Subject: Isolation valve for our DN 400 pump lines

Hello,

We build vacuum process lines. We need a pneumatic high vacuum gate valve to shut off each chamber from its large pump. It is always fully open or fully shut. We expect to take about 60 a year. This is a middle-priced product: cost matters, but a leaking valve stops a whole line.

Both ports must be ISO-F DN 400 to ISO 1609: 510 mm flange, 16 M12 threads on a 480 mm circle set 11.25 degrees off the centre lines, and a 400 mm bore. The open valve must leave that bore completely clear. The port axis is horizontal. We can give you 200 mm between port faces, 600 mm of width and 1,400 mm of height from the bottom of the flange. Our hoist limits the complete valve to 200 kg.

The line runs down to 1e-7 mbar and is baked at 130 °C. No oil may reach the vacuum. The actuator must stay below 65 °C during a bake. When shut, the valve must seal with atmosphere on either side. We bring the two sides within 20 mbar of each other before opening.

Plant air is 5 to 6.5 bar through two 8 mm tubes, switched by our own valve. We need a 24 V signal at each end of travel. If air or power fails, the gate must stay where it is, and a shut valve must stay tight.

Expect ten cycles a day and three years between services. Our fitters must be able to change the gate seal and overhaul the mechanism while the body stays bolted in the line. There is a crane above it.

Regards,
Purchasing, vacuum systems

The designer's answer:

**What the brief turns into**

- The gate seal runs on a 411 mm circle, an area of 132,700 mm². One atmosphere gives 0.1013 × 132,700 = 13.4 kN. I design for 13.6 kN in either direction.
- A 20 mbar difference at opening is only 265 N, so the drive need not break the gate loose against atmosphere.
- The gate must rise more than its seal circle, yet everything has to fit in 1,400 mm.
- No oil, no trapped gas and no sliding seal may face the vacuum.
- For margin I size the parts for 6.9 bar of air, a 150 °C bake and 1e-8 mbar.

**Getting a 426 mm gate out of the bore**

1. *The gate slides straight up.* A pendulum gate would swing aside and need about 2 × 426 = 852 mm of width, against 600 allowed. The body is a flat box 460 wide with a cavity of 110. With a port 35 deep on each side, it measures 180 between faces.

2. *A lever multiplies a short piston stroke.* A cylinder acting directly on the gate needs 438 mm of stroke. At 1.2 mm a fold its bellows would be about 212 long when compressed. Above the bonnet at 911 mm that makes 911 + 212 + 438 = 1,561 mm, which is too tall. Here the piston moves 76.5 mm. A stem pushes the lever 62 mm from its pivot, and the lever's tip is at 356 mm. The carriage travels 437.6 mm, 5.7 times the stroke.

3. *The actuator stands 124 mm off centre,* above the body, so it adds nothing to the width. The pivot is only 52 mm from the drive axis, so most of the drive force closes within a short length of bonnet plate.

**Sealing without dragging the O-ring**

4. *Slide first, then press.* A plain sliding gate would scrub its O-ring across the seat at every cycle. I split the moving part into a gate and a wheeled strongback, joined by four toggles 54 mm long. A spring holds them folded during travel. A PEEK button then lands on the bottom bar, the strongback goes on 14 mm, and the toggles push the gate 4 mm squarely onto the seat.

5. *Gate and seal.* The gate is a 304L disc, 34 thick at the rim and 15 in the middle. Its 5.33 FKM cord sits in a dovetail 3.8 deep. With 0.1 of gap left at the seat, the squeeze is (5.33 − 3.9) / 5.33 = 27%. I estimate 23% at the worst place with atmosphere pushing the gate off; this is to be tested.

6. *Hard points only where the load is.* Each corner carries 13.6 / 4 = 3.4 kN of pressure plus an estimated 2.4 kN of seal force, 5.8 kN in all. A 28 mm wheel then presses its track with about 1,100 MPa. Soft 304L would dent, so the wheels are hardened 17-4PH and run onto four hardened shoes when shut. These and the axles must be aged to H900, which yields at 1,170 MPa, and under a line contact at about 1.7 times that, 2,000 MPa. The axle overhangs by 8.2 mm: 5,800 × 8.2 / 168 = 283 MPa, a quarter of its yield.

7. *Side rollers.* The open link leans 51 degrees and pushes the carriage sideways, so four more of the same wheels run on the rails' crests.

**Staying shut with no air**

8. *Toggles nearly square, lever past centre.* The toggles stop 8 degrees short of square. The strongback is therefore pushed up with 4 × 5.8 × tan 8° = 3.3 kN. The lever stands 2 degrees past dead centre, so this force turns it further onto its stop, the piston on the cylinder floor. A spring-loaded actuator could also hold it, but would add height and force.

9. *An adjustable link.* Two forks on an M12 × 1.25 tie rod set the squeeze. Half a turn is 0.625 mm, and 0.625 × tan 8° moves the gate 0.09 mm.

10. *Staying open* relies on air. A pilot-operated check valve traps it under the piston when the supply fails. Air seals leak, so before release the cap must get a spring latch that catches the raised piston and lets go only on closing air; it may let the piston drop 1 mm at most, which takes 5.7 of the button's 6.5 mm above the bore, and may cost some height. It would carry about 0.45 × 5.7 + 0.3 = 2.9 kN, and closing air presses the piston harder onto it, so how that air frees it has to be worked out. The check valve has a hand bleed; without it a fitter could loosen the cap with air still trapped beneath it. Pressing the bleed lets an open gate sink.

**Lifting at the lowest air pressure**

11. The moving parts are estimated at 46 kg, or 450 N. The lever ratio peaks near 7.3, so they need 3.3 kN at the piston. Vacuum on the bellows adds 0.3 kN. The 125 mm bore gives 0.5 × 11,958 = 6.0 kN at 5 bar, which leaves 2.4 kN for friction and bellows stiffness.

12. An edge-welded 316L bellows parts the vacuum from the shaft's sliding seal. With 64 folds it moves 76.5 / 64 = 1.2 mm a fold.

13. A 6 mm PEEK ring under the aluminium housing slows heat from the body. The upper air ports lie in the cap, so the piston seal passes no hole.

**A box that holds vacuum and rinses clean**

14. The walls are 8 mm plate with three 25 mm square ribs on each side. A rib carries 0.1013 × 123 = 12.5 N/mm over 446 mm, or 311 N·m. With its strip of wall it has 6,280 mm³ of section modulus: 50 MPa, where 304L at 150 °C yields at about 130.

15. The track stands 2 mm off the wall, so there is no closed crevice. The seat stands 3 mm proud of the wall, clear of its weld.

16. The mechanism hangs from a 20 mm bonnet plate on 16 M10 screws and lifts out in one piece.

**Making 60 a year**

Casting would need patterns and risk porosity, so the shapes suit plate, bar and general machines.

- Walls: laser cut 304L with plain outlines.
- Side bars, bottom bar: sawn and milled bar, bevelled for welding. Ribs: sawn bar.
- Port flanges: turned from rolled rings, with stock on the seal faces for finishing after welding.
- Bonnet parts and strongback: plasma cut and milled, with round inside corners.
- Lever and toggles: laser cut 12 mm plate with reamed holes. Forks have 0.4 mm of play on each side for the plate's rolled faces.
- Forks, stem, pivot block, lug, spring seat: milled from bar.
- Gate: turned from plate; groove and slots cut after welding.
- Pins, axles, wheels, shaft: turned, hardened and ground 17-4PH. Shoes: milled, hardened and ground.
- Housing, cap, piston: turned 6061; the first two are hard anodised.
- Bellows: welded diaphragms with turned end rings.
- Guide bushes: turned bronze. Stop button and insulator: turned PEEK. Gate spring: coiled stainless wire.
- Bought: O-rings, dry bushes, PEEK washers, screws, nuts, tie rod, circlips, piston guide ring, magnet, reed switches and air fittings.

**Order of assembly**

1. Weld flanges into walls, then bars, walls, ribs and bonnet flange. Machine the seal faces, electropolish and leak test.
2. Measure from seat to track, grind each shoe to suit, and fit it through the rear port.
3. Press in the bushes. Join gate, toggles, strongback, wheels and spring.
4. Pin stem and lever to shaft and pivot block. Add bellows, insulator, housing, piston and cap.
5. Connect lever and carriage by the link.
6. Lower the mechanism into the body, check the gate's gap, and lift it out again if the link needs turning.
7. Set the switches, cycle the valve and test it with helium.

**Check against the brief**

- ISO-F 400 ports: met, 510 mm flange, 16 M12 on 480 mm at 11.25 degrees, 400 mm bore.
- Clear bore: met; the button stops 6.5 mm above it and the rails stand 2 mm outside it.
- Between faces: met, 180 of 200 mm. The check valve stands 20.5 mm beyond the rear face's plane, up at the actuator.
- Width and height: met, 510 of 600 and 1,261 of 1,400 mm.
- Mass: estimated at 173 of 200 kg; to be weighed.
- 1e-7 mbar, 130 °C bake: to be tested.
- No oil: met; bushes and washers run dry, and the bellows shuts off the actuator.
- Actuator below 65 °C: estimated at 55 °C with the body at 150 °C; to be tested.
- Atmosphere on either side: wheels, axles and ribs are worked out above; gate, toggles, strongback and tightness to be tested.
- Opening at 20 mbar: to be tested, because the seal may stick.
- Air supply: 5 bar covers the calculated lift; friction to be tested. Both fittings take 8 mm tube.
- End signals: met, one 24 V reed switch at each end.
- Air failure: shut, the lever locks; tightness to be tested. Open, not met: the gate stays only as long as the air seals hold, a time still to be tested, and then sinks; point 10 names the cure. Shut the valve before working in the bore.
- Power failure: depends on the customer's air valve, which must keep its position without power.
- Ten cycles a day for three years, about 11,000: to be tested.
- Service in the line: met for the seal, as the mechanism lifts out once 16 screws are undone. Overhauling the mechanism isn't shown until the link can be reset without a view of the gap (see below). The shoes need the rear port opened, which misses the brief. Before release they must sit on strips that lift out through the top of the body; how these are held true to the seat has to be worked out, and they add cost. The model still lacks these strips, as well as the spring latch of point 10.
- Price: not costed; to be worked out for 60 a year before release.

Two further weak spots stay open. The shut gate rests on no metal stop, because the lever must pass centre, so the squeeze depends on the link setting; how far wear and heat shift the gap has to be worked out. Changing that setting means lifting the mechanism out, and bolted ports hide the gap, so the fitters need a gauge that sets the link on the bench. It has yet to be designed.

design.py (build123d, millimetres) builds the pieces and their assembly, and ends with product, the parts list, where each made piece names the folder of its shop programs. Its other words: bodies: what moves as one, the first standing still; joins: how the copies of a body hold; joints: a tree, each at 0 in the pose drawn; holds_by: the pair that keeps a setting, or hand, or load; stops: copies that meet at the end of a range; loops: pins that close a linkage; couples: gears, screws, belts and cables; followers: pushed along until they touch; springs: their two ends; cables: drawn only; order: each copy with the way it comes from, and how far; show: about six seconds of the product at work; stands: false if it is held, hung or bolted down; mounted: what a wall, door or bench holds; yearly: how many are made in a year; spec: the ratings, loads, sizes and flows of such a product. Part 1 of 2:

FILE: design.py
"""Pneumatic high vacuum gate valve, ISO-F 400, drawn shut. The seat is on the front port."""
from math import acos, asin, atan2, cos, degrees, dist, hypot, radians, sin

from build123d import *


# Port flanges: ISO 1609 ISO-F 400, tapped M12; the bore takes the centring ring
FLANGE_D, FLANGE_T, BORE = 510, 20, 400
PORT_CIRCLE, PORT_HOLES, PORT_THREAD = 480, 16, 12
FACE_TO_FACE, NECK_D, SPIGOT_D, SEAT_RISE = 180, 452, 432, 3  # the seat stands clear of the wall and its weld
PORT_Z = FLANGE_D / 2
EDGE, LEAD = 0.5, 1.5  # broken edges; lead-ins for seals
PLAY, END_PLAY = 0.04, 0.2  # of a shaft in its bush; at each side of a wheel
EYE_PLAY, POCKET_PLAY = 0.4, 0.1  # at each side of an eye, as lever and toggles keep their plate's rolled faces; of a block in its pocket

# Body
BODY_W, BOTTOM_Z, TOP_Z = 460, PORT_Z - 235, PORT_Z + 620
CAVITY, WALL_T, WEB_T, WELD_BEVEL = 110, 8, 7, 5  # the bars' bevels leave a root face of 2 and are filled by the welds
LANDING_L, LANDING_W, LANDING_H = 100, 96, 18  # the gate's stop on the bottom bar
WALL_Y, FLOOR_Z = CAVITY / 2 + WALL_T, BOTTOM_Z + LANDING_H
SIDE_L, PORT_L = TOP_Z - BOTTOM_Z, (FACE_TO_FACE - CAVITY) / 2
WALL_HOLE = SPIGOT_D + 0.4
RIB, RIB_BEVEL, RIB_PITCH, RIB_Z = 25, 15, 123, PORT_Z + 272
LIP_H, TRACK_T, TRACK_GAP = 28, 12, 2  # the side bar's two lips; the rear one, the track, stands off the wall and rinses clean
TAPER_L, FUNNEL_L, FUNNEL = 30, 45, 6  # the lips lead the carriage in
TRACK_Y = CAVITY / 2 - TRACK_GAP - TRACK_T
SHOE_L, SHOE_W, SHOE_T, SHOE_R, SHOE_SCREWS = 60, 20, 4, 3, 44  # hard inserts in the track under the shut wheels
SHOE_X, FLAT_HEAD_D, SHOE_SINK = LIP_H - SHOE_W / 2, 8.96, 9.4  # ISO 10642 M4, sunk below the tread

# Bonnet
BONNET_L, BONNET_W, BONNET_CORNER, RIM_T, PLATE_T = 510, 170, 9, 16, 20
SEAM_Z = TOP_Z + RIM_T
DECK_Z = SEAM_Z + PLATE_T
MOUTH_L, MOUTH_R, MOUTH_LEAD, SEAL_LAND = BODY_W - 2 * WEB_T, 6, 3, 5
HOOD_L, HOOD_W, HOOD_Y, HOOD_DEPTH, HOOD_R = 96, 40, -32, 5, 6  # room for the open gate under the plate
CORD, GROOVE_DEPTH, GROOVE_W = 5.33, 4, 7  # the cord of bonnet and gate O-rings; the bonnet's groove
BOLT, BOLT_PITCH, BOLT_ROW, END_BOLT_X, END_BOLT_Y = 10, 60, 74, 242, 30
LIFTING_HOLES = [(-END_BOLT_X, 0), (END_BOLT_X, 0)]  # for M10 eye bolts
CLEAR = {3: 3.4, 4: 4.5, 5: 5.5, 8: 9, 10: 11}  # clearance holes
HEAD = {3: (5.5, 2.5), 5: (8.5, 4), 8: (13, 6), 10: (16, 8)}  # ISO 4762 head and key
SINK = {5: (9.5, 6), 8: (15, 9)}  # counterbores: diameter and depth

# Actuator; heights from the bonnet plate
DRIVE_X, BARREL_D, ACTUATOR_H, CAP_T = -124, 150, 350, 18
FOOT_D, FOOT_T, FOOT_CIRCLE = 146, 16, 126
INSULATOR_D, INSULATOR_T, FOOT_GAP, FOOT_RECESS_D = 141, 6, 1, 142  # the foot stands on a ring that keeps the bake from the actuator
WAIST_D, WAIST_H, SHOULDER_H, SHOULDER_R, WAIST_R, FOOT_R = 100, 55, 88, 45, 10, 3
HOUSING_H = ACTUATOR_H - CAP_T
CYLINDER_D, STROKE, CYLINDER_Z, ROOM_D, ROOM_H = 125, 76.5, 208, 82, 126
SHAFT_D, GUIDE_OD, GUIDE_L, GUIDE_FIT, GUIDE_EDGE = 20, 25, 39, 0.05, 0.3
COLLAR_D, COLLAR_T, GUIDE_LEAD = 31, 2, 1  # each guide bush is pressed in to its collar, which leaves the rod seal a groove of 4
GUIDE_BORE = SHAFT_D + GUIDE_FIT  # closes as the bush is pressed in
ROD_SEAL_Z, SMALL_CORD, SMALL_GROOVE_W = (ROOM_H + CYLINDER_Z) / 2, 3, 4.15
PAD_Y, PAD_Z, AIR_X, AIR_Z = 71.5, 180, 11, 215  # flat and lower port at the back
DUCT_D, DUCT_Y, CAP_PORT_L = 4, 50, 10  # the upper ports lie in the cap, so that no seal passes a hole
ELBOW_H, ELBOW_REACH, PILOT_D = 12, 18.5, 4  # the pilot line of the check valve
AIR_THREAD, AIR_PITCH, VENT_D, VENT_Z = 9.73, 0.907, 4, 115  # ISO 228 G1/8
SWITCH_X, SWITCH_T, SWITCH_HOLES, SWITCH_TAP = 12, 7, 28, 6
SWITCH_SLIDE, SWITCH_LEAD = 10, 4  # each switch is slid until it closes in the last half millimetre of the stroke
CAP_PORTS = [(AIR_X, AIR_THREAD, 8.8), (-AIR_X, 5, 4.2)]  # place, thread and core hole
CAP_CIRCLE, CAP_TAP, CAP_SPIGOT, CAP_GROOVE_D, CAP_BOSS_D = 137, 12, 10, 120.3, 60
NUT_ROOM_D, NUT_ROOM_H, SPIGOT_FIT = 40, 14, CYLINDER_D - 0.1
PISTON_D, PISTON_T, HUB_D, HUB_H, SOCKET_H = 124.4, 28, 45, 4, 14
PISTON_H = HUB_H + PISTON_T
CAP_REACH = HOUSING_H - CYLINDER_Z - STROKE - PISTON_H  # the cap's boss ends the stroke
MAGNET_D, MAGNET_BORE, MAGNET_T = 122, 110, 5
PISTON_GROOVE_D, PISTON_GROOVE_Z, PISTON_GROOVE_W, PISTON_CORD = 116, 12, 6.4, 5.3
BAND_D, BAND_W, BAND_Z = 122, 6, 21  # guide ring
SPANNER_D, SPANNER_DEPTH, SPANNER_SPAN = 6, 8, 80
SHAFT_HEAD_D, SHAFT_FOOT, SHAFT_SLOT, SHAFT_HEAD_H = 36, 13, 18, 25  # from the shaft's pin
STEP_LEAD, SHAFT_L, SHAFT_THREAD, SHAFT_PITCH, RELIEF_D, RELIEF_W = 1, 242, 16, 1.5, 13.6, 3.15
SHAFT_GROOVE_D, SHAFT_GROOVE_W, SHAFT_SEAL_Z, SHAFT_CLIP_D, SHAFT_CLIP_W = 16.1, 3.15, (30, 207.5), 19, 1.3
BELLOWS_D, BELLOWS_BORE, BASE_D, BASE_T, TOP_RING_T = 76, 51, 90, 8, 10
WELD_LIP_D, WELD_LIP_T, WELD_LIP_H, DISH = 73, 0.4, 2, 0.8  # the thin weld lip of the bellows' end rings
TOP_HUB_D, TOP_HUB_H = 40, 5
BASE_SEAL_D, BASE_CORD, BASE_GROOVE_W, BASE_GROOVE_DEPTH = 68, 3.5, 4.8, 2.7
BASE_SEAT_D, BLIND_TAP = BASE_D + END_PLAY, 11.5  # in the bonnet plate
SWITCH_Z = [CYLINDER_Z + HUB_H + MAGNET_T / 2 + lift for lift in (-SWITCH_LEAD, STROKE + SWITCH_LEAD)]
FOOT_BOLTS = [(FOOT_CIRCLE / 2 * x, FOOT_CIRCLE / 2 * y) for x, y in ((1, 0), (0, 1), (-1, 0), (0, -1))]
ROW_X = [x for x in ((i - 3.5) * BOLT_PITCH for i in range(8)) if abs(x - DRIVE_X) > FOOT_D / 2]  # none under the foot
BOLTS = [(x, s * BOLT_ROW) for s in (-1, 1) for x in ROW_X] + [(x * END_BOLT_X, y * END_BOLT_Y) for x in (-1, 1) for y in (-1, 1)]

# Linkage: every eye has a dry bush and turns on a pin in a fork, between two thrust washers
PIN_D, BUSH_OD, EYE_T, FORK, PIN_HEAD_D, PIN_HEAD_T, PIN_TIP = 12, 14, 12, 24, 18, 2.5, 1.2
CLIP_D, CLIP_W = 11.5, 1.1  # groove for DIN 471 12 x 1
WASHER_D, WASHER_BORE, WASHER_T = 20, 12.2, 0.5
SIDE = WASHER_T + END_PLAY
SLOT_W, PIN_GRIP, PIN_END, ROOT_R = EYE_T + 2 * (WASHER_T + EYE_PLAY), FORK + END_PLAY, 0.3, 6.5
PIVOT_DROP, PIVOT_BASE_L, PIVOT_BASE_T, PIVOT_SCREWS, PIVOT_SLOT = 51, 68, 10, 52, 35
PIVOT_SINK = 1.5  # the block sits in a pocket of the bonnet plate, which keeps the lever in its plane
PIVOT_X, LEVER_L, CRANK, LEVER_R = -176, 356, (58, 22), (15, 18, 13)
PAST_CENTRE = 2  # degrees that the shut lever stands beyond its line with the link
LEVER_EYES = [(0, 0), CRANK, (LEVER_L, 0)]
STEM_L, STEM_SLOT, STEM_FORK_L = 131, 46, 56
FORK_SLOT, FORK_L, TIE_D, TIE_PITCH, TIE_L = 47, 66, 12, 1.25, 130

# Gate and carriage
STEP_D, STEP_DEPTH = 290, 1
GATE_BEVEL = 3  # at the back; it clears the stem's pin in the open valve
GATE_D, GATE_T, GATE_WEB, RECESS_D, GATE_GAP = 426, 34, 16, 320, 0.1  # the gap is set under load, by the link
SEAL_D, DOVETAIL_MOUTH, DOVETAIL_BASE, DOVETAIL_DEPTH, DOVETAIL_R = 411, 3.9, 10, 3.8, 0.4
BLEEDS, BLEED_D, BLEED_OFF, BLEED_DEPTH = 4, 3, 3.7, 3.3  # notches in each lip vent the groove's corners
TOGGLE_X, TOGGLE_Z, TOGGLE_L, TOGGLE_R, LIFT = 155, 110, 54, 11, 4
LEAN = 8  # degrees of the shut toggles: half a turn of a link fork changes the squeeze by 0.09
TOGGLE_SLOT_L, NOTCH_L, NOTCH_W, NOTCH_FLOOR, CORNER_R = 46, 36, 32, 15, 6.5  # the pin's head and circlip lie flat between the notch's corners
BACK_W, BACK_H, BACK_T, BACK_Y, BACK_R = 400, 310, 28, 16, 20
WINDOW_W, WINDOW_H, WINDOW_Z, WINDOW_R = 274, 70, 95, 10
WHEEL_D, WHEEL_T, ROLLER_Z, SHOULDER_L = 28, 15, 70, 20
TRACK_PLAY, RAIL_PLAY = 0.8, 1  # of a wheel between the lips; of each side roller in the welded body
LUG_Z, LUG_NECK, LUG_H, LUG_R, LUG_TAP, BLOCK_W, BLOCK_SCREWS = 20, 16, 30, 10, 17, 60, 46
KEY_DEPTH, KEY_R = 3, 8  # the lug sits in a pocket of the strongback
SPRING_D, SPRING_WIRE, SPRING_L, SPRING_Y, CUP_D, CUP_DEPTH = 36, 5, 85, -11, 37, 4
SEAT_W, SEAT_H, SEAT_T = 46, 16, 46
BUTTON_D, BUTTON_THREAD, BUTTON_PITCH, BUTTON_L, BUTTON_HOLE, GATE_FLAT = 24, 12, 1.75, 12, 14, 212
BUTTON_NECK_D, BUTTON_NECK_L, BUTTON_PINS = 9.4, 3, 17
GATE_Y, AXLE_Y = SEAT_RISE + GATE_GAP - CAVITY / 2, TRACK_Y - WHEEL_D / 2
GATE_PIN_Y = AXLE_Y - TOGGLE_L * cos(radians(LEAN)) - GATE_Y  # behind the gate's face
GATE_SLOT_FLOOR, BACK_SLOT_DEPTH = GATE_PIN_Y - TOGGLE_R - EDGE, AXLE_Y - BACK_Y + TOGGLE_R + EDGE
BACK_Z = PORT_Z + TOGGLE_L * sin(radians(LEAN))
SHOE_Z = [round(BACK_Z + side * TOGGLE_Z - BOTTOM_Z, 1) for side in (-1, 1)]
TOGGLE_RANGE = [degrees(acos(cos(radians(LEAN)) - lift / TOGGLE_L)) - LEAN for lift in (-GATE_GAP, LIFT)]  # on the seat, on the lug
LUG_FRONT, LUG_BACK = GATE_Y + GATE_WEB + LIFT, BACK_Y + KEY_DEPTH
KEY_L, KEY_W, KEY_Z = BLOCK_W + 2 * KEY_R, LUG_H + POCKET_PLAY, LUG_Z - LUG_NECK - LUG_H / 2
WHEEL_X = BACK_W / 2 + SIDE
AXLE_GRIP = WHEEL_X + WHEEL_T + SIDE + END_PLAY - WINDOW_W / 2
ROLLER_X = BODY_W / 2 - LIP_H - RAIL_PLAY - WHEEL_D / 2
ROLLER_SINK = SHOULDER_L - WHEEL_T - 2 * SIDE
RAIL_W = AXLE_Y - WHEEL_D / 2 - TRACK_PLAY
SPRING_Z = round(BACK_Z + LUG_Z - LUG_NECK - LUG_H + CUP_DEPTH - SPRING_L, 1)
SEAT_Z = SPRING_Z + CUP_DEPTH - SEAT_H / 2
BUTTON_H = PORT_Z - GATE_FLAT - FLOOR_Z
CORNERS = [(1, -1), (-1, -1), (1, 1), (-1, 1)]


def polar(start, length, angle):
    return start[0] + length * cos(radians(angle)), start[1] + length * sin(radians(angle))


def heading(start, end):
    return degrees(atan2(end[1] - start[1], end[0] - start[0]))


# The pins of the linkage in the shut valve, as (x, z)
PIVOT, LUG = (PIVOT_X, SEAM_Z - PIVOT_DROP), (0, BACK_Z + LUG_Z)
LEVER_ANGLE = heading(PIVOT, LUG) - PAST_CENTRE
TIP = polar(PIVOT, LEVER_L, LEVER_ANGLE)
LINK_L = dist(TIP, LUG)  # as set on the tie rod
KNEE = polar(PIVOT, hypot(*CRANK), LEVER_ANGLE + heading((0, 0), CRANK))
WRIST = polar(KNEE, STEM_L, degrees(acos((DRIVE_X - KNEE[0]) / STEM_L)))
BELLOWS_L = round(WRIST[1] + SHAFT_HEAD_H + TOP_HUB_H - DECK_Z - WELD_LIP_H, 2)
SHAFT_STEP = round(DECK_Z + CYLINDER_Z + SOCKET_H - WRIST[1], 2)  # the piston is screwed home on it

UP, DOWN = (Align.CENTER, Align.CENTER, Align.MIN), (Align.CENTER, Align.CENTER, Align.MAX)
FROM_AXIS, FROM_FOOT = (Align.MIN, Align.MIN), (Align.CENTER, Align.MIN)


def rims(part, d):
    """The circular edges of one diameter."""
    return part.edges().filter_by(GeomType.CIRCLE).filter_by(lambda e: abs(2 * e.radius - d) < 0.001)


def ring(outer, inner, z, height):
    """A ring about the z axis, from z upward."""
    with BuildPart() as turned:
        with BuildSketch(Plane.XZ), Locations((inner / 2, z)):
            Rectangle((outer - inner) / 2, height, align=FROM_AXIS)
        revolve(axis=Axis.Z)
    return turned.part


def make_wall():
    with BuildPart() as wall:
        with BuildSketch():
            with Locations((0, BOTTOM_Z - PORT_Z)):
                Rectangle(BODY_W, TOP_Z - BOTTOM_Z, align=FROM_FOOT)
            Circle(WALL_HOLE / 2, mode=Mode.SUBTRACT)
        extrude(amount=WALL_T)
    return wall.part


def make_side_bar_left():
    """The wheels run between the track and the rail; the side rollers run on the rail's crest."""
    with BuildPart() as bar:
        with BuildSketch(Plane.XZ):
            Polygon((WEB_T, TAPER_L), (LIP_H, 2 * TAPER_L), (LIP_H, SIDE_L - TAPER_L), (WEB_T, SIDE_L), align=None)
        extrude(amount=-TRACK_Y - TRACK_T)
        with BuildSketch(Plane.YZ):
            Polygon((RAIL_W, 0), (TRACK_Y, 0), (TRACK_Y, SIDE_L - FUNNEL_L), (TRACK_Y + FUNNEL, SIDE_L),
                    (RAIL_W - FUNNEL, SIDE_L), (RAIL_W, SIDE_L - FUNNEL_L), align=None)
            with Locations(*[(TRACK_Y, z) for z in SHOE_Z]):
                RectangleRounded(2 * SHOE_T, SHOE_L + 2 * SHOE_R, SHOE_R)
        extrude(amount=LIP_H, mode=Mode.SUBTRACT)
        with Locations(Plane.ZX.offset(CAVITY / 2)), Locations(*[(z, SHOE_X) for z in SHOE_Z]), GridLocations(SHOE_SCREWS, 0, 2, 1):
            Hole(4 / 2, TRACK_GAP + TRACK_T)
        with BuildSketch() as web:
            Rectangle(WEB_T, CAVITY, align=(Align.MIN, Align.CENTER))
            chamfer(web.vertices().group_by(Axis.X)[0], WELD_BEVEL)
        extrude(amount=SIDE_L)
    return bar.part


def make_side_bar_right():
    return make_side_bar_left().mirror(Plane.YZ)


def make_track_shoe():
    """Each is ground to its own distance from the finished seat, so that the four corners squeeze alike."""
    with BuildPart() as shoe:
        Box(SHOE_L, SHOE_W, SHOE_T, align=DOWN)
        chamfer(shoe.faces().sort_by(Axis.Z)[-1].edges(), EDGE)
        with GridLocations(SHOE_SCREWS, 0, 2, 1):
            CounterSinkHole(CLEAR[4] / 2, SHOE_SINK / 2, counter_sink_angle=90)
    return shoe.part


def make_bottom_bar():
    with BuildPart() as bar:
        Box(MOUTH_L, CAVITY, WEB_T, align=UP)
        chamfer(bar.faces().sort_by(Axis.Z)[0].edges(), WELD_BEVEL)
        with Locations((0, 0, WEB_T)):
            Box(LANDING_L, LANDING_W, LANDING_H - WEB_T, align=UP)
    return bar.part


def make_rib():
    with BuildPart() as rib:
        with BuildSketch():
            Trapezoid(BODY_W, RIB, 90 - RIB_BEVEL)
        extrude(amount=RIB / 2, both=True)
    return rib.part


def make_port_flange(rise=0):
    """The wall's inner face lies on z = 0."""
    with BuildPart() as flange:
        add(ring(SPIGOT_D, BORE, -rise, WALL_T + rise))
        add(ring(NECK_D, BORE, WALL_T, PORT_L - WALL_T))
        add(ring(FLANGE_D, BORE, PORT_L - FLANGE_T, FLANGE_T))
        chamfer(rims(flange, FLANGE_D) + rims(flange, BORE), EDGE)
        with Locations((0, 0, PORT_L)), PolarLocations(PORT_CIRCLE / 2, PORT_HOLES, 180 / PORT_HOLES):
            Hole(PORT_THREAD / 2)
    return flange.part


def make_seat_flange():
    """The spigot's end is the seat."""
    return make_port_flange(SEAT_RISE)


def bonnet_outline():
    with BuildSketch() as outline:
        Rectangle(BONNET_L, BONNET_W)
        chamfer(outline.vertices(), BONNET_CORNER)
    return outline.sketch


def make_bonnet_flange():
    with BuildPart() as flange:
        extrude(bonnet_outline(), RIM_T)
        with BuildSketch():
            RectangleRounded(MOUTH_L, CAVITY, MOUTH_R)
        extrude(amount=RIM_T, mode=Mode.SUBTRACT)
        chamfer(flange.faces().sort_by(Axis.Z)[-1].inner_wires()[0].edges(), MOUTH_LEAD)
        with BuildSketch(Plane.XY.offset(RIM_T)):
            for out, mode in (SEAL_LAND + GROOVE_W, Mode.ADD), (SEAL_LAND, Mode.SUBTRACT):
                RectangleRounded(MOUTH_L + 2 * out, CAVITY + 2 * out, MOUTH_R + out, mode=mode)
        extrude(amount=-GROOVE_DEPTH, mode=Mode.SUBTRACT)
        with Locations(*BOLTS):
            Hole(BOLT / 2)
    return flange.part


def make_bonnet_plate():
    with BuildPart() as plate:
        extrude(bonnet_outline(), PLATE_T)
        with BuildSketch(), Locations((0, HOOD_Y)):
            RectangleRounded(HOOD_L, HOOD_W, HOOD_R)
        extrude(amount=HOOD_DEPTH, mode=Mode.SUBTRACT)
        with BuildSketch(), Locations((PIVOT_X, 0)):
            RectangleRounded(FORK + 2 * HOOD_R, PIVOT_BASE_L + POCKET_PLAY, HOOD_R)
        extrude(amount=PIVOT_SINK, mode=Mode.SUBTRACT)
        with BuildSketch(Plane.XY.offset(PLATE_T - BASE_T)), Locations((DRIVE_X, 0)):
            Circle(BASE_SEAL_D / 2 + BASE_GROOVE_W)
            Circle(BASE_SEAL_D / 2, mode=Mode.SUBTRACT)
        extrude(amount=-BASE_GROOVE_DEPTH, mode=Mode.SUBTRACT)
        with Locations(*BOLTS):
            Hole(CLEAR[BOLT] / 2)
        with Locations(*LIFTING_HOLES):
            Hole(BOLT / 2)
        with Locations((DRIVE_X, 0, PLATE_T)):
            CounterBoreHole(BELLOWS_BORE / 2, BASE_SEAT_D / 2, BASE_T)
            with Locations(*FOOT_BOLTS):
                Cylinder(BOLT / 2, BLIND_TAP, align=DOWN, mode=Mode.SUBTRACT)
        with Locations((PIVOT[0], 0)), GridLocations(0, PIVOT_SCREWS, 1, 2):
            Cylinder(8 / 2, PIVOT_SINK + BLIND_TAP, align=UP, mode=Mode.SUBTRACT)
    return plate.part


def fork_slot(depth):
    """The room for an eye in a fork, from below the pin up to depth."""
    with BuildPart() as slot:
        with BuildSketch(Plane.YZ), Locations((0, depth)):
            SlotOverall(depth + FORK, SLOT_W, rotation=90, align=(Align.MAX, Align.CENTER))
        extrude(amount=FORK, both=True)
    return slot.part


def make_pivot_block():
    with BuildPart() as block:
        with BuildSketch(Plane.YZ) as side:
            with Locations((0, -FORK / 2)):
                Rectangle(FORK, PIVOT_DROP + FORK / 2, align=FROM_FOOT)
            with Locations((0, PIVOT_DROP - PIVOT_BASE_T)):
                Rectangle(PIVOT_BASE_L, PIVOT_BASE_T + PIVOT_SINK, align=FROM_FOOT)
            fillet(side.vertices().group_by(Axis.Y)[1].sort_by(Axis.X)[1:3], ROOT_R)
        extrude(amount=FORK / 2, both=True)
        add(fork_slot(PIVOT_SLOT), mode=Mode.SUBTRACT)
        with Locations(Plane.XZ):
            Hole(PIN_D / 2)
        with GridLocations(0, PIVOT_SCREWS, 1, 2):
            Hole(CLEAR[8] / 2)
    return block.part


def make_lever():
    with BuildPart() as lever:
        with BuildSketch():
            ends = [polar(LEVER_EYES[i], LEVER_R[i], a) for i, a in lever_tangents()]
            Polygon(*ends, align=None)
            for eye, radius in zip(LEVER_EYES, LEVER_R):
                with Locations(eye):
                    Circle(radius)
        extrude(amount=EYE_T / 2, both=True)
        with Locations(*LEVER_EYES):
            Hole(BUSH_OD / 2)
    return lever.part


def lever_tangents():
    """Where the lever's straight edges leave and meet its hubs, anticlockwise: (hub, angle)."""
    ends = []
    for a, b in (0, 2), (2, 1), (1, 0):
        angle = heading(LEVER_EYES[a], LEVER_EYES[b]) - 90 + degrees(asin((LEVER_R[a] - LEVER_R[b]) / dist(LEVER_EYES[a], LEVER_EYES[b])))
        ends += [(a, angle), (b, angle)]
    return ends


def make_stem():
    with BuildPart() as stem:
        with BuildSketch(Plane.XZ):
            SlotCenterPoint((0, STEM_L / 2), (0, STEM_L), FORK)
        extrude(amount=FORK / 2, both=True)
        with Locations((0, 0, STEM_FORK_L)), GridLocations(0, EYE_T + FORK, 1, 2):
            Box(FORK, FORK, STEM_L, align=UP, mode=Mode.SUBTRACT)
        add(fork_slot(STEM_SLOT), mode=Mode.SUBTRACT)
        with Locations(Plane.XZ):
            Hole(PIN_D / 2)
            with Locations((0, STEM_L)):
                Hole(BUSH_OD / 2)
    return stem.part


def make_link_fork():
    with BuildPart() as fork:
        with BuildSketch(Plane.XZ):
            Circle(FORK / 2)
            Rectangle(FORK, FORK_L, align=FROM_FOOT)
            Circle(PIN_D / 2, mode=Mode.SUBTRACT)
        extrude(amount=FORK / 2, both=True)
        add(fork_slot(FORK_SLOT), mode=Mode.SUBTRACT)
        Hole(TIE_D / 2)
    return fork.part


def make_link_lug():
    """Takes the lower link and the spring's upper end; its front face stops the folding gate."""
    with BuildPart() as lug:
        with Locations((0, LUG_FRONT, -LUG_NECK)):
            Box(BLOCK_W, LUG_BACK - LUG_FRONT, LUG_H, align=(Align.CENTER, Align.MIN, Align.MAX))
        with BuildSketch(Plane.XZ) as eye:
            Circle(FORK / 2)
            with Locations((0, -LUG_NECK - LUG_H)):
                Rectangle(FORK, LUG_NECK + LUG_H, align=FROM_FOOT)
                Rectangle(BLOCK_W, LUG_H, align=FROM_FOOT)
            fillet([v for v in eye.vertices() if abs(v.Y + LUG_NECK) < 0.01 and abs(v.X) < FORK], LUG_R)
            Circle(BUSH_OD / 2, mode=Mode.SUBTRACT)
        extrude(amount=EYE_T / 2, both=True)
        with Locations(Plane.ZX.offset(LUG_BACK)), Locations((-LUG_NECK - LUG_H / 2, 0)), GridLocations(0, BLOCK_SCREWS, 1, 2):
            CounterBoreHole(6.8 / 2, 8 / 2, LUG_TAP)  # M8; the core hole goes through as a vent
        with Locations((0, SPRING_Y, -LUG_NECK - LUG_H)):
            Cylinder(CUP_D / 2, CUP_DEPTH, align=UP, mode=Mode.SUBTRACT)
    return lug.part


def make_spring_seat():
    with BuildPart() as seat:
        Box(SEAT_W, SEAT_T, SEAT_H, align=(Align.CENTER, Align.MIN, Align.CENTER))
        with Locations((0, SPRING_Y - GATE_Y - GATE_WEB, SEAT_H / 2)):
            Cylinder(CUP_D / 2, CUP_DEPTH, align=DOWN, mode=Mode.SUBTRACT)
    return seat.part


def make_toggle():
    with BuildPart() as toggle:
        with BuildSketch():
            SlotCenterToCenter(TOGGLE_L, 2 * TOGGLE_R)
            with GridLocations(TOGGLE_L, 0, 2, 1):
                Circle(BUSH_OD / 2, mode=Mode.SUBTRACT)
        extrude(amount=EYE_T / 2, both=True)
    return toggle.part


def make_strongback():
    """Its front face lies on z = 0."""
    with BuildPart() as back:
        with BuildSketch():
            RectangleRounded(BACK_W, BACK_H, BACK_R)
            with GridLocations(0, 2 * WINDOW_Z, 1, 2):
                RectangleRounded(WINDOW_W, WINDOW_H, WINDOW_R, mode=Mode.SUBTRACT)
        extrude(amount=-BACK_T)
        with BuildSketch(), GridLocations(2 * TOGGLE_X, 2 * TOGGLE_Z, 2, 2):
            RectangleRounded(SLOT_W, TOGGLE_SLOT_L, CORNER_R)
        extrude(amount=-BACK_SLOT_DEPTH, mode=Mode.SUBTRACT)
        with BuildSketch(), Locations((0, KEY_Z)):
            RectangleRounded(KEY_L, KEY_W, KEY_R)
        extrude(amount=-KEY_DEPTH, mode=Mode.SUBTRACT)
        with Locations((0, 0, BACK_Y - AXLE_Y)), GridLocations(0, 2 * TOGGLE_Z, 1, 2):
            Cylinder(PIN_D / 2, BACK_W, rotation=(0, 90, 0), mode=Mode.SUBTRACT)
        with GridLocations(2 * ROLLER_X, 2 * ROLLER_Z, 2, 2):
            CounterBoreHole(10 / 2, PIN_D / 2, ROLLER_SINK)
        with Locations(Pos(0, KEY_Z, -BACK_T) * Rot(0, 180, 0)), GridLocations(BLOCK_SCREWS, 0, 2, 1):
            CounterBoreHole(CLEAR[8] / 2, SINK[8][0] / 2, SINK[8][1])
    return back.part


def dovetail():
    """The section of the gate's seal groove, with its lips and corners rounded."""
    half = [(DOVETAIL_BASE / 2, -DOVETAIL_DEPTH), (DOVETAIL_MOUTH / 2, 0), (DOVETAIL_BASE / 2, 0), (DOVETAIL_BASE / 2, 1)]
    with BuildSketch() as groove:
        Polygon(*half, *[(-r, z) for r, z in half[::-1]], align=None)
        fillet([v for v in groove.vertices() if v.Y < -1 or abs(v.X) < DOVETAIL_MOUTH], DOVETAIL_R)
    return groove.sketch


def make_gate():
    """Its face lies on z = 0 and its back below; +y is up in the valve."""
    with BuildPart() as gate:
        Cylinder(GATE_D / 2, GATE_T, align=DOWN)
        chamfer(rims(gate, GATE_D).sort_by(Axis.Z)[-1], EDGE)
        chamfer(rims(gate, GATE_D).sort_by(Axis.Z)[0], GATE_BEVEL)
        Cylinder(STEP_D / 2, STEP_DEPTH, align=DOWN, mode=Mode.SUBTRACT)
        with Locations((0, 0, -GATE_WEB)):
            Cylinder(RECESS_D / 2, GATE_T, align=DOWN, mode=Mode.SUBTRACT)
        with BuildSketch(Plane.XZ), Locations((SEAL_D / 2, 0)):
            add(dovetail())
        revolve(axis=Axis.Z, mode=Mode.SUBTRACT)
        with PolarLocations(SEAL_D / 2, BLEEDS, 180 / BLEEDS), GridLocations(2 * BLEED_OFF, 0, 2, 1):
            Hole(BLEED_D / 2, BLEED_DEPTH)
        with BuildSketch(Plane.XY.offset(-GATE_SLOT_FLOOR)), GridLocations(2 * TOGGLE_X, 2 * TOGGLE_Z, 2, 2):
            RectangleRounded(SLOT_W, TOGGLE_SLOT_L, CORNER_R)
        extrude(amount=-GATE_T, mode=Mode.SUBTRACT)
        with BuildSketch(Plane.XY.offset(-NOTCH_FLOOR)), GridLocations(2 * TOGGLE_X, 2 * TOGGLE_Z, 2, 2), GridLocations(FORK + NOTCH_L, 0, 2, 1):
            RectangleRounded(NOTCH_L, NOTCH_W, CORNER_R)  # room for the pin's head and circlip
        extrude(amount=-GATE_T, mode=Mode.SUBTRACT)
        with Locations((0, 0, -GATE_PIN_Y)), GridLocations(2 * TOGGLE_X, 2 * TOGGLE_Z, 2, 2):
            Cylinder(PIN_D / 2, FORK, rotation=(0, 90, 0), mode=Mode.SUBTRACT)
        with Locations(Pos(0, -GATE_FLAT, -GATE_T / 2) * Rot(90, 0, 0)):
            Box(GATE_D, GATE_T, GATE_T, align=UP, mode=Mode.SUBTRACT)
            Hole(BUTTON_THREAD / 2, BUTTON_HOLE)
    return gate.part


def make_stop_button():
    """It slides on the landing as the gate moves onto its seat; a pin spanner screws it in."""
    with BuildPart() as button:
        Cylinder(BUTTON_D / 2, BUTTON_H, align=DOWN)
        Cylinder(BUTTON_THREAD / 2, BUTTON_L, align=UP)
        chamfer(rims(button, BUTTON_D).sort_by(Axis.Z)[0], EDGE)
        chamfer(rims(button, BUTTON_THREAD).sort_by(Axis.Z)[-1], LEAD)
        add(ring(BUTTON_D, BUTTON_NECK_D, 0, BUTTON_NECK_L), mode=Mode.SUBTRACT)
        with GridLocations(BUTTON_PINS / 2, 0, 3, 1):
            Hole(BLEED_D / 2)
    return button.part


def make_wheel():
    with BuildPart() as wheel:
        add(ring(WHEEL_D, BUSH_OD, 0, WHEEL_T))
        chamfer(rims(wheel, WHEEL_D), LEAD)
    return wheel.part


def make_pin(grip=PIN_GRIP):
    with BuildPart() as pin:
        Cylinder(PIN_HEAD_D / 2, PIN_HEAD_T, align=DOWN)
        Cylinder((PIN_D - PLAY) / 2, grip + CLIP_W + PIN_TIP, align=UP)
        chamfer(pin.faces().sort_by(Axis.Z)[-1].edges(), PIN_END)
        add(ring(PIN_HEAD_D, CLIP_D, grip, CLIP_W), mode=Mode.SUBTRACT)
    return pin.part


def make_axle():
    return make_pin(AXLE_GRIP)


def make_housing():
    with BuildPart() as housing:
        with BuildSketch(Plane.XZ) as side:
            Polygon((0, FOOT_GAP), (FOOT_D / 2, FOOT_GAP), (FOOT_D / 2, FOOT_T), (WAIST_D / 2, FOOT_T), (WAIST_D / 2, WAIST_H),
                    (BARREL_D / 2, SHOULDER_H), (BARREL_D / 2, HOUSING_H), (0, HOUSING_H), align=None)
            for corner, radius in ((WAIST_D / 2, FOOT_T), FOOT_R), ((WAIST_D / 2, WAIST_H), WAIST_R), ((BARREL_D / 2, SHOULDER_H), SHOULDER_R):
                fillet(side.vertices().sort_by_distance(corner)[0], radius)
        revolve(axis=Axis.Z)
        Cylinder(FOOT_RECESS_D / 2, INSULATOR_T, align=UP, mode=Mode.SUBTRACT)
        Cylinder(ROOM_D / 2, ROOM_H, align=UP, mode=Mode.SUBTRACT)
        with Locations((0, 0, HOUSING_H)):
            CounterBoreHole(GUIDE_OD / 2, CYLINDER_D / 2, HOUSING_H - CYLINDER_Z)
        chamfer(rims(housing, CYLINDER_D).sort_by(Axis.Z)[-1], LEAD)
        chamfer(rims(housing, GUIDE_OD).sort_by(Axis.Z)[-1], GUIDE_LEAD)
        chamfer(rims(housing, FOOT_D), EDGE)
        with Locations(*FOOT_BOLTS):
            Cylinder(CLEAR[BOLT] / 2, FOOT_T, align=UP, mode=Mode.SUBTRACT)
        with Locations((0, 0, HOUSING_H)), PolarLocations(CAP_CIRCLE / 2, 6):
            Hole(5 / 2, CAP_TAP)
        with Locations((0, PAD_Y, PAD_Z)):
            Box(BARREL_D, BARREL_D, HOUSING_H, align=(Align.CENTER, Align.MIN, Align.MIN), mode=Mode.SUBTRACT)
        with Locations(Plane.ZX.offset(PAD_Y)):
            with Locations((AIR_Z, -AIR_X)):
                Hole(AIR_THREAD / 2, BARREL_D - CYLINDER_D)
            with Locations(*[(z, SWITCH_X) for z in SWITCH_Z]), GridLocations(SWITCH_HOLES, 0, 2, 1):
                Hole(3 / 2, SWITCH_TAP)
            with Locations((VENT_Z, 0)):
                Hole(VENT_D / 2, PAD_Y)
    return housing.part


def make_insulator():
    """It also clamps the bellows base in the bonnet plate."""
    with BuildPart() as insulator:
        add(ring(INSULATOR_D, ROOM_D, 0, INSULATOR_T))
        with Locations(*FOOT_BOLTS):
            Hole(CLEAR[BOLT] / 2)
    return insulator.part


def make_cap():
    with BuildPart() as cap:
        Cylinder(BARREL_D / 2, CAP_T, align=UP)
        Cylinder(SPIGOT_FIT / 2, CAP_SPIGOT, align=DOWN)
        Cylinder(CAP_BOSS_D / 2, CAP_REACH, align=DOWN)
        chamfer(rims(cap, BARREL_D).sort_by(Axis.Z)[-1], LEAD)
        chamfer(rims(cap, SPIGOT_FIT).sort_by(Axis.Z)[0], EDGE)
        add(ring(BARREL_D, CAP_GROOVE_D, -(CAP_SPIGOT + SMALL_GROOVE_W) / 2, SMALL_GROOVE_W), mode=Mode.SUBTRACT)
        with Locations((0, 0, -CAP_REACH)):
            Cylinder(NUT_ROOM_D / 2, NUT_ROOM_H, align=UP, mode=Mode.SUBTRACT)
        with Locations((0, 0, CAP_T)), PolarLocations(CAP_CIRCLE / 2, 6):
            CounterBoreHole(CLEAR[5] / 2, SINK[5][0] / 2, SINK[5][1])
        with Locations((0, PAD_Y, 0)):
            Box(BARREL_D, BARREL_D, CAP_T, align=(Align.CENTER, Align.MIN, Align.MIN), mode=Mode.SUBTRACT)
        for x, thread_d, core in CAP_PORTS:
            with Locations(Plane.ZX.offset(PAD_Y)), Locations((CAP_T / 2, x)):
                CounterBoreHole(core / 2, thread_d / 2, CAP_PORT_L, PAD_Y - DUCT_Y + DUCT_D)
            with Locations((x, DUCT_Y, CAP_T / 2)):
                Cylinder(DUCT_D / 2, CAP_T / 2 + CAP_SPIGOT, align=DOWN, mode=Mode.SUBTRACT)
    return cap.part


def make_piston():
    with BuildPart() as piston:
        Cylinder(HUB_D / 2, HUB_H, align=UP)
        add(ring(MAGNET_BORE, 0, HUB_H, MAGNET_T))
        add(ring(PISTON_D, 0, HUB_H + MAGNET_T, PISTON_T - MAGNET_T))
        chamfer(rims(piston, PISTON_D), EDGE)
        add(ring(CYLINDER_D, PISTON_GROOVE_D, PISTON_GROOVE_Z, PISTON_GROOVE_W), mode=Mode.SUBTRACT)
        add(ring(CYLINDER_D, BAND_D, BAND_Z, BAND_W), mode=Mode.SUBTRACT)
        Hole(SHAFT_THREAD / 2)
        Cylinder(SHAFT_D / 2, SOCKET_H, align=UP, mode=Mode.SUBTRACT)
        Cylinder(COLLAR_D / 2 + EDGE, COLLAR_T + EDGE, align=UP, mode=Mode.SUBTRACT)
        chamfer(rims(piston, SHAFT_D).sort_by(Axis.Z)[0], LEAD)
        with Locations((0, 0, PISTON_H)), GridLocations(SPANNER_SPAN, 0, 2, 1):
            Hole(SPANNER_D / 2, SPANNER_DEPTH)
    return piston.part


def make_drive_shaft():
    with BuildPart() as shaft:
        add(ring(SHAFT_HEAD_D, 0, -SHAFT_FOOT, SHAFT_FOOT + SHAFT_HEAD_H))
        Cylinder((SHAFT_D - PLAY) / 2, SHAFT_STEP, align=UP)
        Cylinder(SHAFT_THREAD / 2, SHAFT_L, align=UP)
        chamfer(rims(shaft, SHAFT_D - PLAY).sort_by(Axis.Z)[-1], STEP_LEAD)
        chamfer(rims(shaft, SHAFT_THREAD).sort_by(Axis.Z)[-1], LEAD)
        add(ring(SHAFT_D, RELIEF_D, SHAFT_STEP, RELIEF_W), mode=Mode.SUBTRACT)
        add(ring(SHAFT_D, SHAFT_CLIP_D, SHAFT_HEAD_H + TOP_RING_T, SHAFT_CLIP_W), mode=Mode.SUBTRACT)
        for z in SHAFT_SEAL_Z:
            add(ring(SHAFT_D, SHAFT_GROOVE_D, z - SHAFT_GROOVE_W / 2, SHAFT_GROOVE_W), mode=Mode.SUBTRACT)
        with Locations((0, 0, 0), (0, (FORK + SLOT_W) / 2, 0), (0, -(FORK + SLOT_W) / 2, 0)):
            add(fork_slot(SHAFT_SLOT), mode=Mode.SUBTRACT)  # the slot and a flat on each side
        with Locations(Plane.XZ):
            Hole(PIN_D / 2)
    return shaft.part


def make_guide_bush():
    with BuildPart() as bush:
        add(ring(GUIDE_OD + GUIDE_FIT, GUIDE_BORE, 0, GUIDE_L))
        add(ring(COLLAR_D, GUIDE_BORE, -COLLAR_T, COLLAR_T))
        chamfer([edge for end in (0, -1) for edge in bush.faces().sort_by(Axis.Z)[end].edges()], GUIDE_EDGE)
    return bush.part


def weld_lip(inner):
    """The bellows' last diaphragm lies on z = 0 and is fused to the thin rim; the face inside is dished clear of it."""
    with BuildPart() as lip:
        with BuildSketch(Plane.XZ):
            Polygon((inner / 2, -WELD_LIP_H), (WELD_LIP_D / 2, -WELD_LIP_H), (WELD_LIP_D / 2, 0), (inner / 2, -DISH), align=None)
        revolve(axis=Axis.Z)
        add(ring(BELLOWS_D, WELD_LIP_D, -WELD_LIP_T, WELD_LIP_T))
    return lip.part


def make_bellows_base():
    with BuildPart() as base:
        add(weld_lip(BELLOWS_BORE))
        add(ring(BASE_D, BELLOWS_BORE, -WELD_LIP_H - BASE_T, BASE_T))
        chamfer(rims(base, BASE_D), EDGE)
    return base.part


def make_bellows_top():
    """Its hub, toward +z, hangs inside the bellows."""
    back = TOP_HUB_H - TOP_RING_T
    with BuildPart() as top:
        add(weld_lip(TOP_HUB_D))
        add(ring(BELLOWS_D, TOP_HUB_D, back, -back - WELD_LIP_H))
        add(ring(TOP_HUB_D, SHAFT_D, back, TOP_RING_T))
        chamfer(rims(top, SHAFT_D).sort_by(Axis.Z)[-1], LEAD)
    return top.part


def make_bellows():
    return ring(BELLOWS_D, BELLOWS_BORE, 0, BELLOWS_L)


def make_gate_spring():
    return ring(SPRING_D, SPRING_D - 2 * SPRING_WIRE, 0, SPRING_L)


def make_screw(d, length, vented=False):
    head, key = HEAD[d]
    with BuildPart() as screw:
        Cylinder(head / 2, d, align=UP)
        chamfer(screw.faces().sort_by(Axis.Z)[-1].edges(), d / 10)
        Cylinder(d / 2, length, align=DOWN)
        with BuildSketch(Plane.XY.offset(d)):
            RegularPolygon(key / 2, 6, major_radius=False)
        extrude(amount=-0.55 * d, mode=Mode.SUBTRACT)
        if vented:
            Hole(0.75)
    return screw.part


def make_shoe_screw():
    """ISO 10642 M4 x 10."""
    with BuildPart() as screw:
        Cone(4 / 2, FLAT_HEAD_D / 2, (FLAT_HEAD_D - 4) / 2, align=DOWN)
        Cylinder(4 / 2, 10, align=DOWN)
        with BuildSketch():
            RegularPolygon(2.5 / 2, 6, major_radius=False)
        extrude(amount=-1.8, mode=Mode.SUBTRACT)
    return screw.part


def make_shoulder_screw():
    """ISO 7379 12 x 20, M10."""
    with BuildPart() as screw:
        Cylinder(9, 9, align=UP)
        Cylinder((PIN_D - PLAY) / 2, SHOULDER_L, align=DOWN)
        Cylinder(5, SHOULDER_L + 16, align=DOWN)
        with BuildSketch(Plane.XY.offset(9)):
            RegularPolygon(3, 6, major_radius=False)
        extrude(amount=-5, mode=Mode.SUBTRACT)
    return screw.part


def make_nut(d, flats):
    with BuildPart() as nut:
        with BuildSketch():
            RegularPolygon(flats / 2, 6, major_radius=False)
            Circle(d / 2, mode=Mode.SUBTRACT)
        extrude(amount=d / 2)
    return nut.part


def make_circlip(groove, thickness, width, lug, gap):
    """DIN 471, sprung into its groove."""
    with BuildPart() as clip:
        with BuildSketch():
            with Locations((0, 0.2 * width)):
                Circle(groove / 2 + 0.8 * width)
            Rectangle(gap + 2 * lug, groove, align=(Align.CENTER, Align.MAX))
            Circle(groove / 2 + lug, mode=Mode.INTERSECT)
            Circle(groove / 2, mode=Mode.SUBTRACT)
            Rectangle(gap, groove, align=(Align.CENTER, Align.MAX), mode=Mode.SUBTRACT)
        extrude(amount=thickness)
    return clip.part


def make_o_ring(bore, cord):
    with BuildPart() as seal:
        Torus((bore + cord) / 2, cord / 2)
    return seal.part


def make_bonnet_seal():
    """A round O-ring, stretched 2% onto the inner wall of the bonnet flange's groove."""
    out = SEAL_LAND + CORD / 2
    with BuildPart() as seal:
        with BuildSketch(mode=Mode.PRIVATE) as track:
            RectangleRounded(MOUTH_L + 2 * out, CAVITY + 2 * out, MOUTH_R + out)
        with BuildSketch(Plane.YZ), Locations((CAVITY / 2 + out, 0)):
            Circle(CORD / 2)
        sweep(path=track.wire())
    return seal.part


def make_air_fitting(height=22):
    """Swivel elbow with an exhaust throttle, G1/8 for 8 mm tube; the slotted screw sets the gate's speed."""
    with BuildPart() as fitting:
        Cylinder(AIR_THREAD / 2, 6, align=DOWN)
        Cylinder(7, height, align=UP)
        with BuildSketch(Plane.XY.offset(height)):
            RegularPolygon(6, 6, major_radius=False)
        extrude(amount=5)
        with Locations((0, 0, height + 5)):
            Box(6, 1, 1.5, align=DOWN, mode=Mode.SUBTRACT)
        with Locations(Pos(0, -29, 13) * Rot(90, 0, 0)):
            Cylinder(6.8, 29, align=DOWN)
            CounterBoreHole(2.5, 4.1, 18.5, 29)
        with Locations((0, 0, 16)):
            Hole(3, 22)
    return fitting.part


def make_check_valve():
    """Such a throttle with a pilot-operated check: the air under the piston gets out only while there is pressure above it or the bleed is pressed."""
    with BuildPart() as valve:
        add(make_air_fitting(34))
        with Locations(Pos(ELBOW_REACH, 0, ELBOW_H) * Rot(0, 90, 0)):
            Cylinder(5, ELBOW_REACH - 4, align=DOWN)
            Hole(PILOT_D / 2 + 0.1, ELBOW_REACH - 5)
        with Locations(Pos(-10, 0, 24) * Rot(0, -90, 0)):
            Cylinder(2.5, 5, align=DOWN)  # the hand bleed, pressed from below
    return valve.part


def make_pilot_elbow():
    """Swivel elbow, M5 for 4 mm tube."""
    with BuildPart() as elbow:
        Cylinder(5 / 2, 4, align=DOWN)
        with BuildSketch():
            RegularPolygon(4, 6, major_radius=False)
        extrude(amount=4)
        with Locations((0, 0, 4)):
            Cylinder(5.25, ELBOW_H + 1.5, align=UP)
        with Locations(Pos(-ELBOW_REACH, 0, ELBOW_H) * Rot(0, -90, 0)):
            Cylinder(5, ELBOW_REACH, align=DOWN)
            CounterBoreHole(1, PILOT_D / 2 + 0.1, 15, ELBOW_REACH)
        with Locations((0, 0, ELBOW_H + 1.5)):
            Cylinder(1.25, ELBOW_H + 6, align=DOWN, mode=Mode.SUBTRACT)
    return elbow.part


def make_reed_switch():
    """Its two leads end as the pins of an M8 plug."""
    with BuildPart() as switch:
        with BuildSketch():
            Rectangle(SWITCH_HOLES + SWITCH_SLIDE + 8, 10)
            with GridLocations(SWITCH_HOLES, 0, 2, 1):
                SlotCenterToCenter(SWITCH_SLIDE, CLEAR[3], mode=Mode.SUBTRACT)
        extrude(amount=SWITCH_T)
        Cylinder(4, SWITCH_T + 9, align=UP)
        with Locations((0, 0, SWITCH_T + 2)):
            Cylinder(2.8, 7, align=UP, mode=Mode.SUBTRACT)
            with GridLocations(3.4, 0, 2, 1):
                Cylinder(0.5, 6, align=UP)
    return switch.part


FRONT, REAR, FLIP = Rot(90, 0, 0), Rot(90, 0, 0) * Rot(0, 180, 0), Rot(180, 0, 0)  # z to -y, to +y, to -z
DECK = Pos(DRIVE_X, 0, DECK_Z)
PAD = DECK * Plane.ZX.offset(PAD_Y).location


def xz(point, y=0):
    return [point[0], y, point[1]]


def aimed(start, end):
    """On one pin of the linkage, with z toward another."""
    return Pos(*xz(start)) * Rot(0, 90 - heading(start, end), 0)


GATE_PINS = [[x * TOGGLE_X, GATE_Y + GATE_PIN_Y, PORT_Z + z * TOGGLE_Z] for x, z in CORNERS]
AXLES = [[x * TOGGLE_X, AXLE_Y, BACK_Z + z * TOGGLE_Z] for x, z in CORNERS]
WHEELS = [[x * WHEEL_X, AXLE_Y, BACK_Z + z * TOGGLE_Z] for x, z in CORNERS]
ROLLERS = [[x * ROLLER_X, BACK_Y - SIDE, BACK_Z + z * ROLLER_Z] for x, z in CORNERS]
SHOES = [[x * (BODY_W / 2 - SHOE_X), TRACK_Y, BOTTOM_Z + SHOE_Z[z > 0]] for x, z in CORNERS]
PILOT = [[DRIVE_X - AIR_X, PAD_Y + ELBOW_H, DECK_Z + z] for z in (HOUSING_H + CAP_T / 2 - ELBOW_REACH, AIR_Z + ELBOW_REACH)]

if __name__ == "__main__":
    def outward(points):
        return [Pos(*p) * Rot(0, 90 * x, 0) for p, (x, _) in zip(points, CORNERS)]

    eyes = [Pos(*xz(p)) * FRONT for p in (PIVOT, KNEE, TIP, WRIST, LUG)] + outward(GATE_PINS)
    wheels = outward(WHEELS) + [Pos(*p) * FRONT for p in ROLLERS]
    pins = [at * Pos(0, 0, FORK / 2) * FLIP for at in eyes]
    axles = [at * Pos(0, 0, WHEEL_T + SIDE) * FLIP for at in wheels[:4]]
    hubs = [(at * Pos(0, 0, -EYE_T / 2), EYE_T) for at in eyes + outward(AXLES)] + [(at, WHEEL_T) for at in wheels]
    shoes = [Pos(*p) * FRONT * Rot(0, 0, 90) for p in SHOES]
    link_ends = [aimed(LUG, TIP), aimed(TIP, LUG)]
    gate, shaft, piston = Pos(0, GATE_Y, PORT_Z) * FRONT, Pos(*xz(WRIST)), DECK * Pos(0, 0, CYLINDER_Z)
    cap, sides = DECK * Pos(0, 0, HOUSING_H), (FRONT, REAR)
    rib, wheel, pin, axle, toggle = make_rib(), make_wheel(), make_pin(), make_axle(), make_toggle()
    bush, wheel_bush = ring(BUSH_OD, PIN_D, 0, EYE_T), ring(BUSH_OD, PIN_D, 0, WHEEL_T)
    clip, bolt = make_circlip(CLIP_D, 1, 1.8, 3.3, 3.3), make_screw(BOLT, 35)
    washer, shoe_screw = ring(WASHER_D, WASHER_BORE, 0, WASHER_T), make_shoe_screw()
    assembly = Compound(children=[
        *[Pos(0, 0, PORT_Z) * side * Pos(0, 0, CAVITY / 2) * make_wall() for side in sides],  # Wall
        Pos(0, -CAVITY / 2, PORT_Z) * FRONT * make_seat_flange(),  # Seat flange-1
        Pos(0, CAVITY / 2, PORT_Z) * REAR * make_port_flange(),  # Port flange-1
        Pos(-BODY_W / 2, 0, BOTTOM_Z) * make_side_bar_left(),  # Side bar left-1
        Pos(BODY_W / 2, 0, BOTTOM_Z) * make_side_bar_right(),  # Side bar right-1
        *[at * make_track_shoe() for at in shoes],  # Track shoe
        *[at * Pos(s * SHOE_SCREWS / 2, 0, (FLAT_HEAD_D - SHOE_SINK) / 2) * shoe_screw for at in shoes for s in (-1, 1)],  # Shoe screw
        Pos(0, 0, BOTTOM_Z) * make_bottom_bar(),  # Bottom bar-1
        *[Rot(0, 0, a) * Pos(0, WALL_Y + RIB / 2, RIB_Z + i * RIB_PITCH) * rib for a in (180, 0) for i in range(3)],  # Rib
        Pos(0, 0, TOP_Z) * make_bonnet_flange(),  # Bonnet flange-1
        Pos(0, 0, SEAM_Z) * make_bonnet_plate(),  # Bonnet plate-1
        Pos(0, 0, SEAM_Z - GROOVE_DEPTH / 2) * make_bonnet_seal(),  # Bonnet seal-1
        *[Pos(x, y, DECK_Z) * bolt for x, y in BOLTS],  # Bonnet screw
        Pos(*xz(PIVOT)) * make_pivot_block(),  # Pivot block-1
        *[Pos(PIVOT[0], s * PIVOT_SCREWS / 2, SEAM_Z - PIVOT_BASE_T) * FLIP * make_screw(8, 20, True) for s in (-1, 1)],  # Pivot screw
        Pos(*xz(PIVOT)) * FRONT * Rot(0, 0, LEVER_ANGLE) * make_lever(),  # Lever-1
        aimed(KNEE, WRIST) * make_stem(),  # Stem-1
        *[end * make_link_fork() for end in link_ends],  # Link fork
        *[end * Pos(0, 0, FORK_L) * make_nut(TIE_D, 18) for end in link_ends],  # Link nut
        link_ends[0] * Pos(0, 0, (LINK_L + TIE_L) / 2) * Cylinder(TIE_D / 2, TIE_L, align=DOWN),  # Tie rod-1
        *[at * pin for at in pins],  # Pin
        *[at * axle for at in axles],  # Axle
        *[at * Pos(0, 0, PIN_GRIP) * clip for at in pins],  # Circlip
        *[at * Pos(0, 0, AXLE_GRIP) * clip for at in axles],  # Circlip
        *[at * bush for at, width in hubs if width == EYE_T],  # Bush
        *[at * Pos(0, 0, z) * washer for at, width in hubs for z in (-WASHER_T, width)],  # Thrust washer
        *[at * wheel for at in wheels],  # Wheel
        *[at * wheel_bush for at in wheels],  # Wheel bush
        *[at * Pos(0, 0, WHEEL_T + SIDE) * make_shoulder_screw() for at in wheels[4:]],  # Roller screw
        Pos(0, BACK_Y, BACK_Z) * FRONT * make_strongback(),  # Strongback-1
        Pos(*xz(LUG)) * make_link_lug(),  # Link lug-1
        *[Pos(s * BLOCK_SCREWS / 2, BACK_Y + BACK_T - SINK[8][1], BACK_Z + KEY_Z) * REAR * make_screw(8, 30) for s in (-1, 1)],  # Lug screw
        *[Pos(*p) * Rot(LEAN, 0, 0) * Pos(0, -TOGGLE_L / 2, 0) * Plane.YZ.location * toggle for p in AXLES],  # Toggle
        gate * make_gate(),  # Gate-1
        gate * Pos(0, 0, (GATE_GAP - DOVETAIL_DEPTH) / 2) * make_o_ring(405, CORD),  # Gate seal-1
        Pos(0, GATE_Y + GATE_T / 2, FLOOR_Z + BUTTON_H) * make_stop_button(),  # Stop button-1
        Pos(0, GATE_Y + GATE_WEB, SEAT_Z) * make_spring_seat(),  # Spring seat-1
        Pos(0, SPRING_Y, SPRING_Z) * make_gate_spring(),  # Gate spring-1
        shaft * make_drive_shaft(),  # Drive shaft-1
        *[shaft * Pos(0, 0, z) * make_o_ring(16, 2.5) for z in SHAFT_SEAL_Z],  # Shaft seal
        shaft * Pos(0, 0, SHAFT_HEAD_H + TOP_HUB_H) * FLIP * make_bellows_top(),  # Bellows top-1
        shaft * Pos(0, 0, SHAFT_HEAD_H + TOP_RING_T) * make_circlip(SHAFT_CLIP_D, 1.2, 2.6, 4, 4),  # Shaft circlip-1
        DECK * Pos(0, 0, WELD_LIP_H) * make_bellows_base(),  # Bellows base-1
        DECK * Pos(0, 0, WELD_LIP_H) * make_bellows(),  # Bellows-1
        DECK * Pos(0, 0, -BASE_T - BASE_GROOVE_DEPTH / 2) * make_o_ring(BASE_SEAL_D, BASE_CORD),  # Base seal-1
        DECK * make_insulator(),  # Insulator-1
        DECK * make_housing(),  # Housing-1
        *[DECK * Pos(x, y, FOOT_T) * make_screw(BOLT, 25) for x, y in FOOT_BOLTS],  # Foot screw
        *[DECK * at * make_guide_bush() for at in (Pos(0, 0, ROOM_H), Pos(0, 0, CYLINDER_Z) * FLIP)],  # Guide bush
        DECK * Pos(0, 0, ROD_SEAL_Z) * make_o_ring(19.5, SMALL_CORD),  # Rod seal-1
        piston * make_piston(),  # Piston-1
        piston * Pos(0, 0, PISTON_GROOVE_Z + PISTON_GROOVE_W / 2) * make_o_ring(115, PISTON_CORD),  # Piston seal-1
        piston * Pos(0, 0, BAND_Z) * ring(CYLINDER_D - 2 * PLAY, BAND_D, 0, BAND_W),  # Guide ring-1
        piston * Pos(0, 0, HUB_H) * ring(MAGNET_D, MAGNET_BORE + 0.1, 0, MAGNET_T),  # Magnet-1
        piston * Pos(0, 0, PISTON_H) * make_nut(SHAFT_THREAD, 24),  # Piston nut-1
        cap * make_cap(),  # Cap-1
        cap * Pos(0, 0, -CAP_SPIGOT / 2) * make_o_ring(120, SMALL_CORD),  # Cap seal-1
        *[cap * Pos(0, 0, CAP_T - SINK[5][1]) * at * make_screw(5, 20) for at in PolarLocations(CAP_CIRCLE / 2, 6)],  # Cap screw
        PAD * Pos(HOUSING_H + CAP_T / 2, AIR_X) * Rot(0, 0, 180) * make_air_fitting(),  # Air fitting-1
        PAD * Pos(HOUSING_H + CAP_T / 2, -AIR_X) * make_pilot_elbow(),  # Pilot elbow-1
        PAD * Pos(AIR_Z, -AIR_X) * make_check_valve(),  # Check valve-1
        *[PAD * Pos(z, SWITCH_X) * make_reed_switch() for z in SWITCH_Z],  # Reed switch
        *[PAD * Pos(z + s * SWITCH_HOLES / 2, SWITCH_X, SWITCH_T) * make_screw(3, 12) for z in SWITCH_Z for s in (-1, 1)],  # Switch screw
    ])


def copies(name, *numbers):
    return [f"{name}-{n}" for n in numbers]
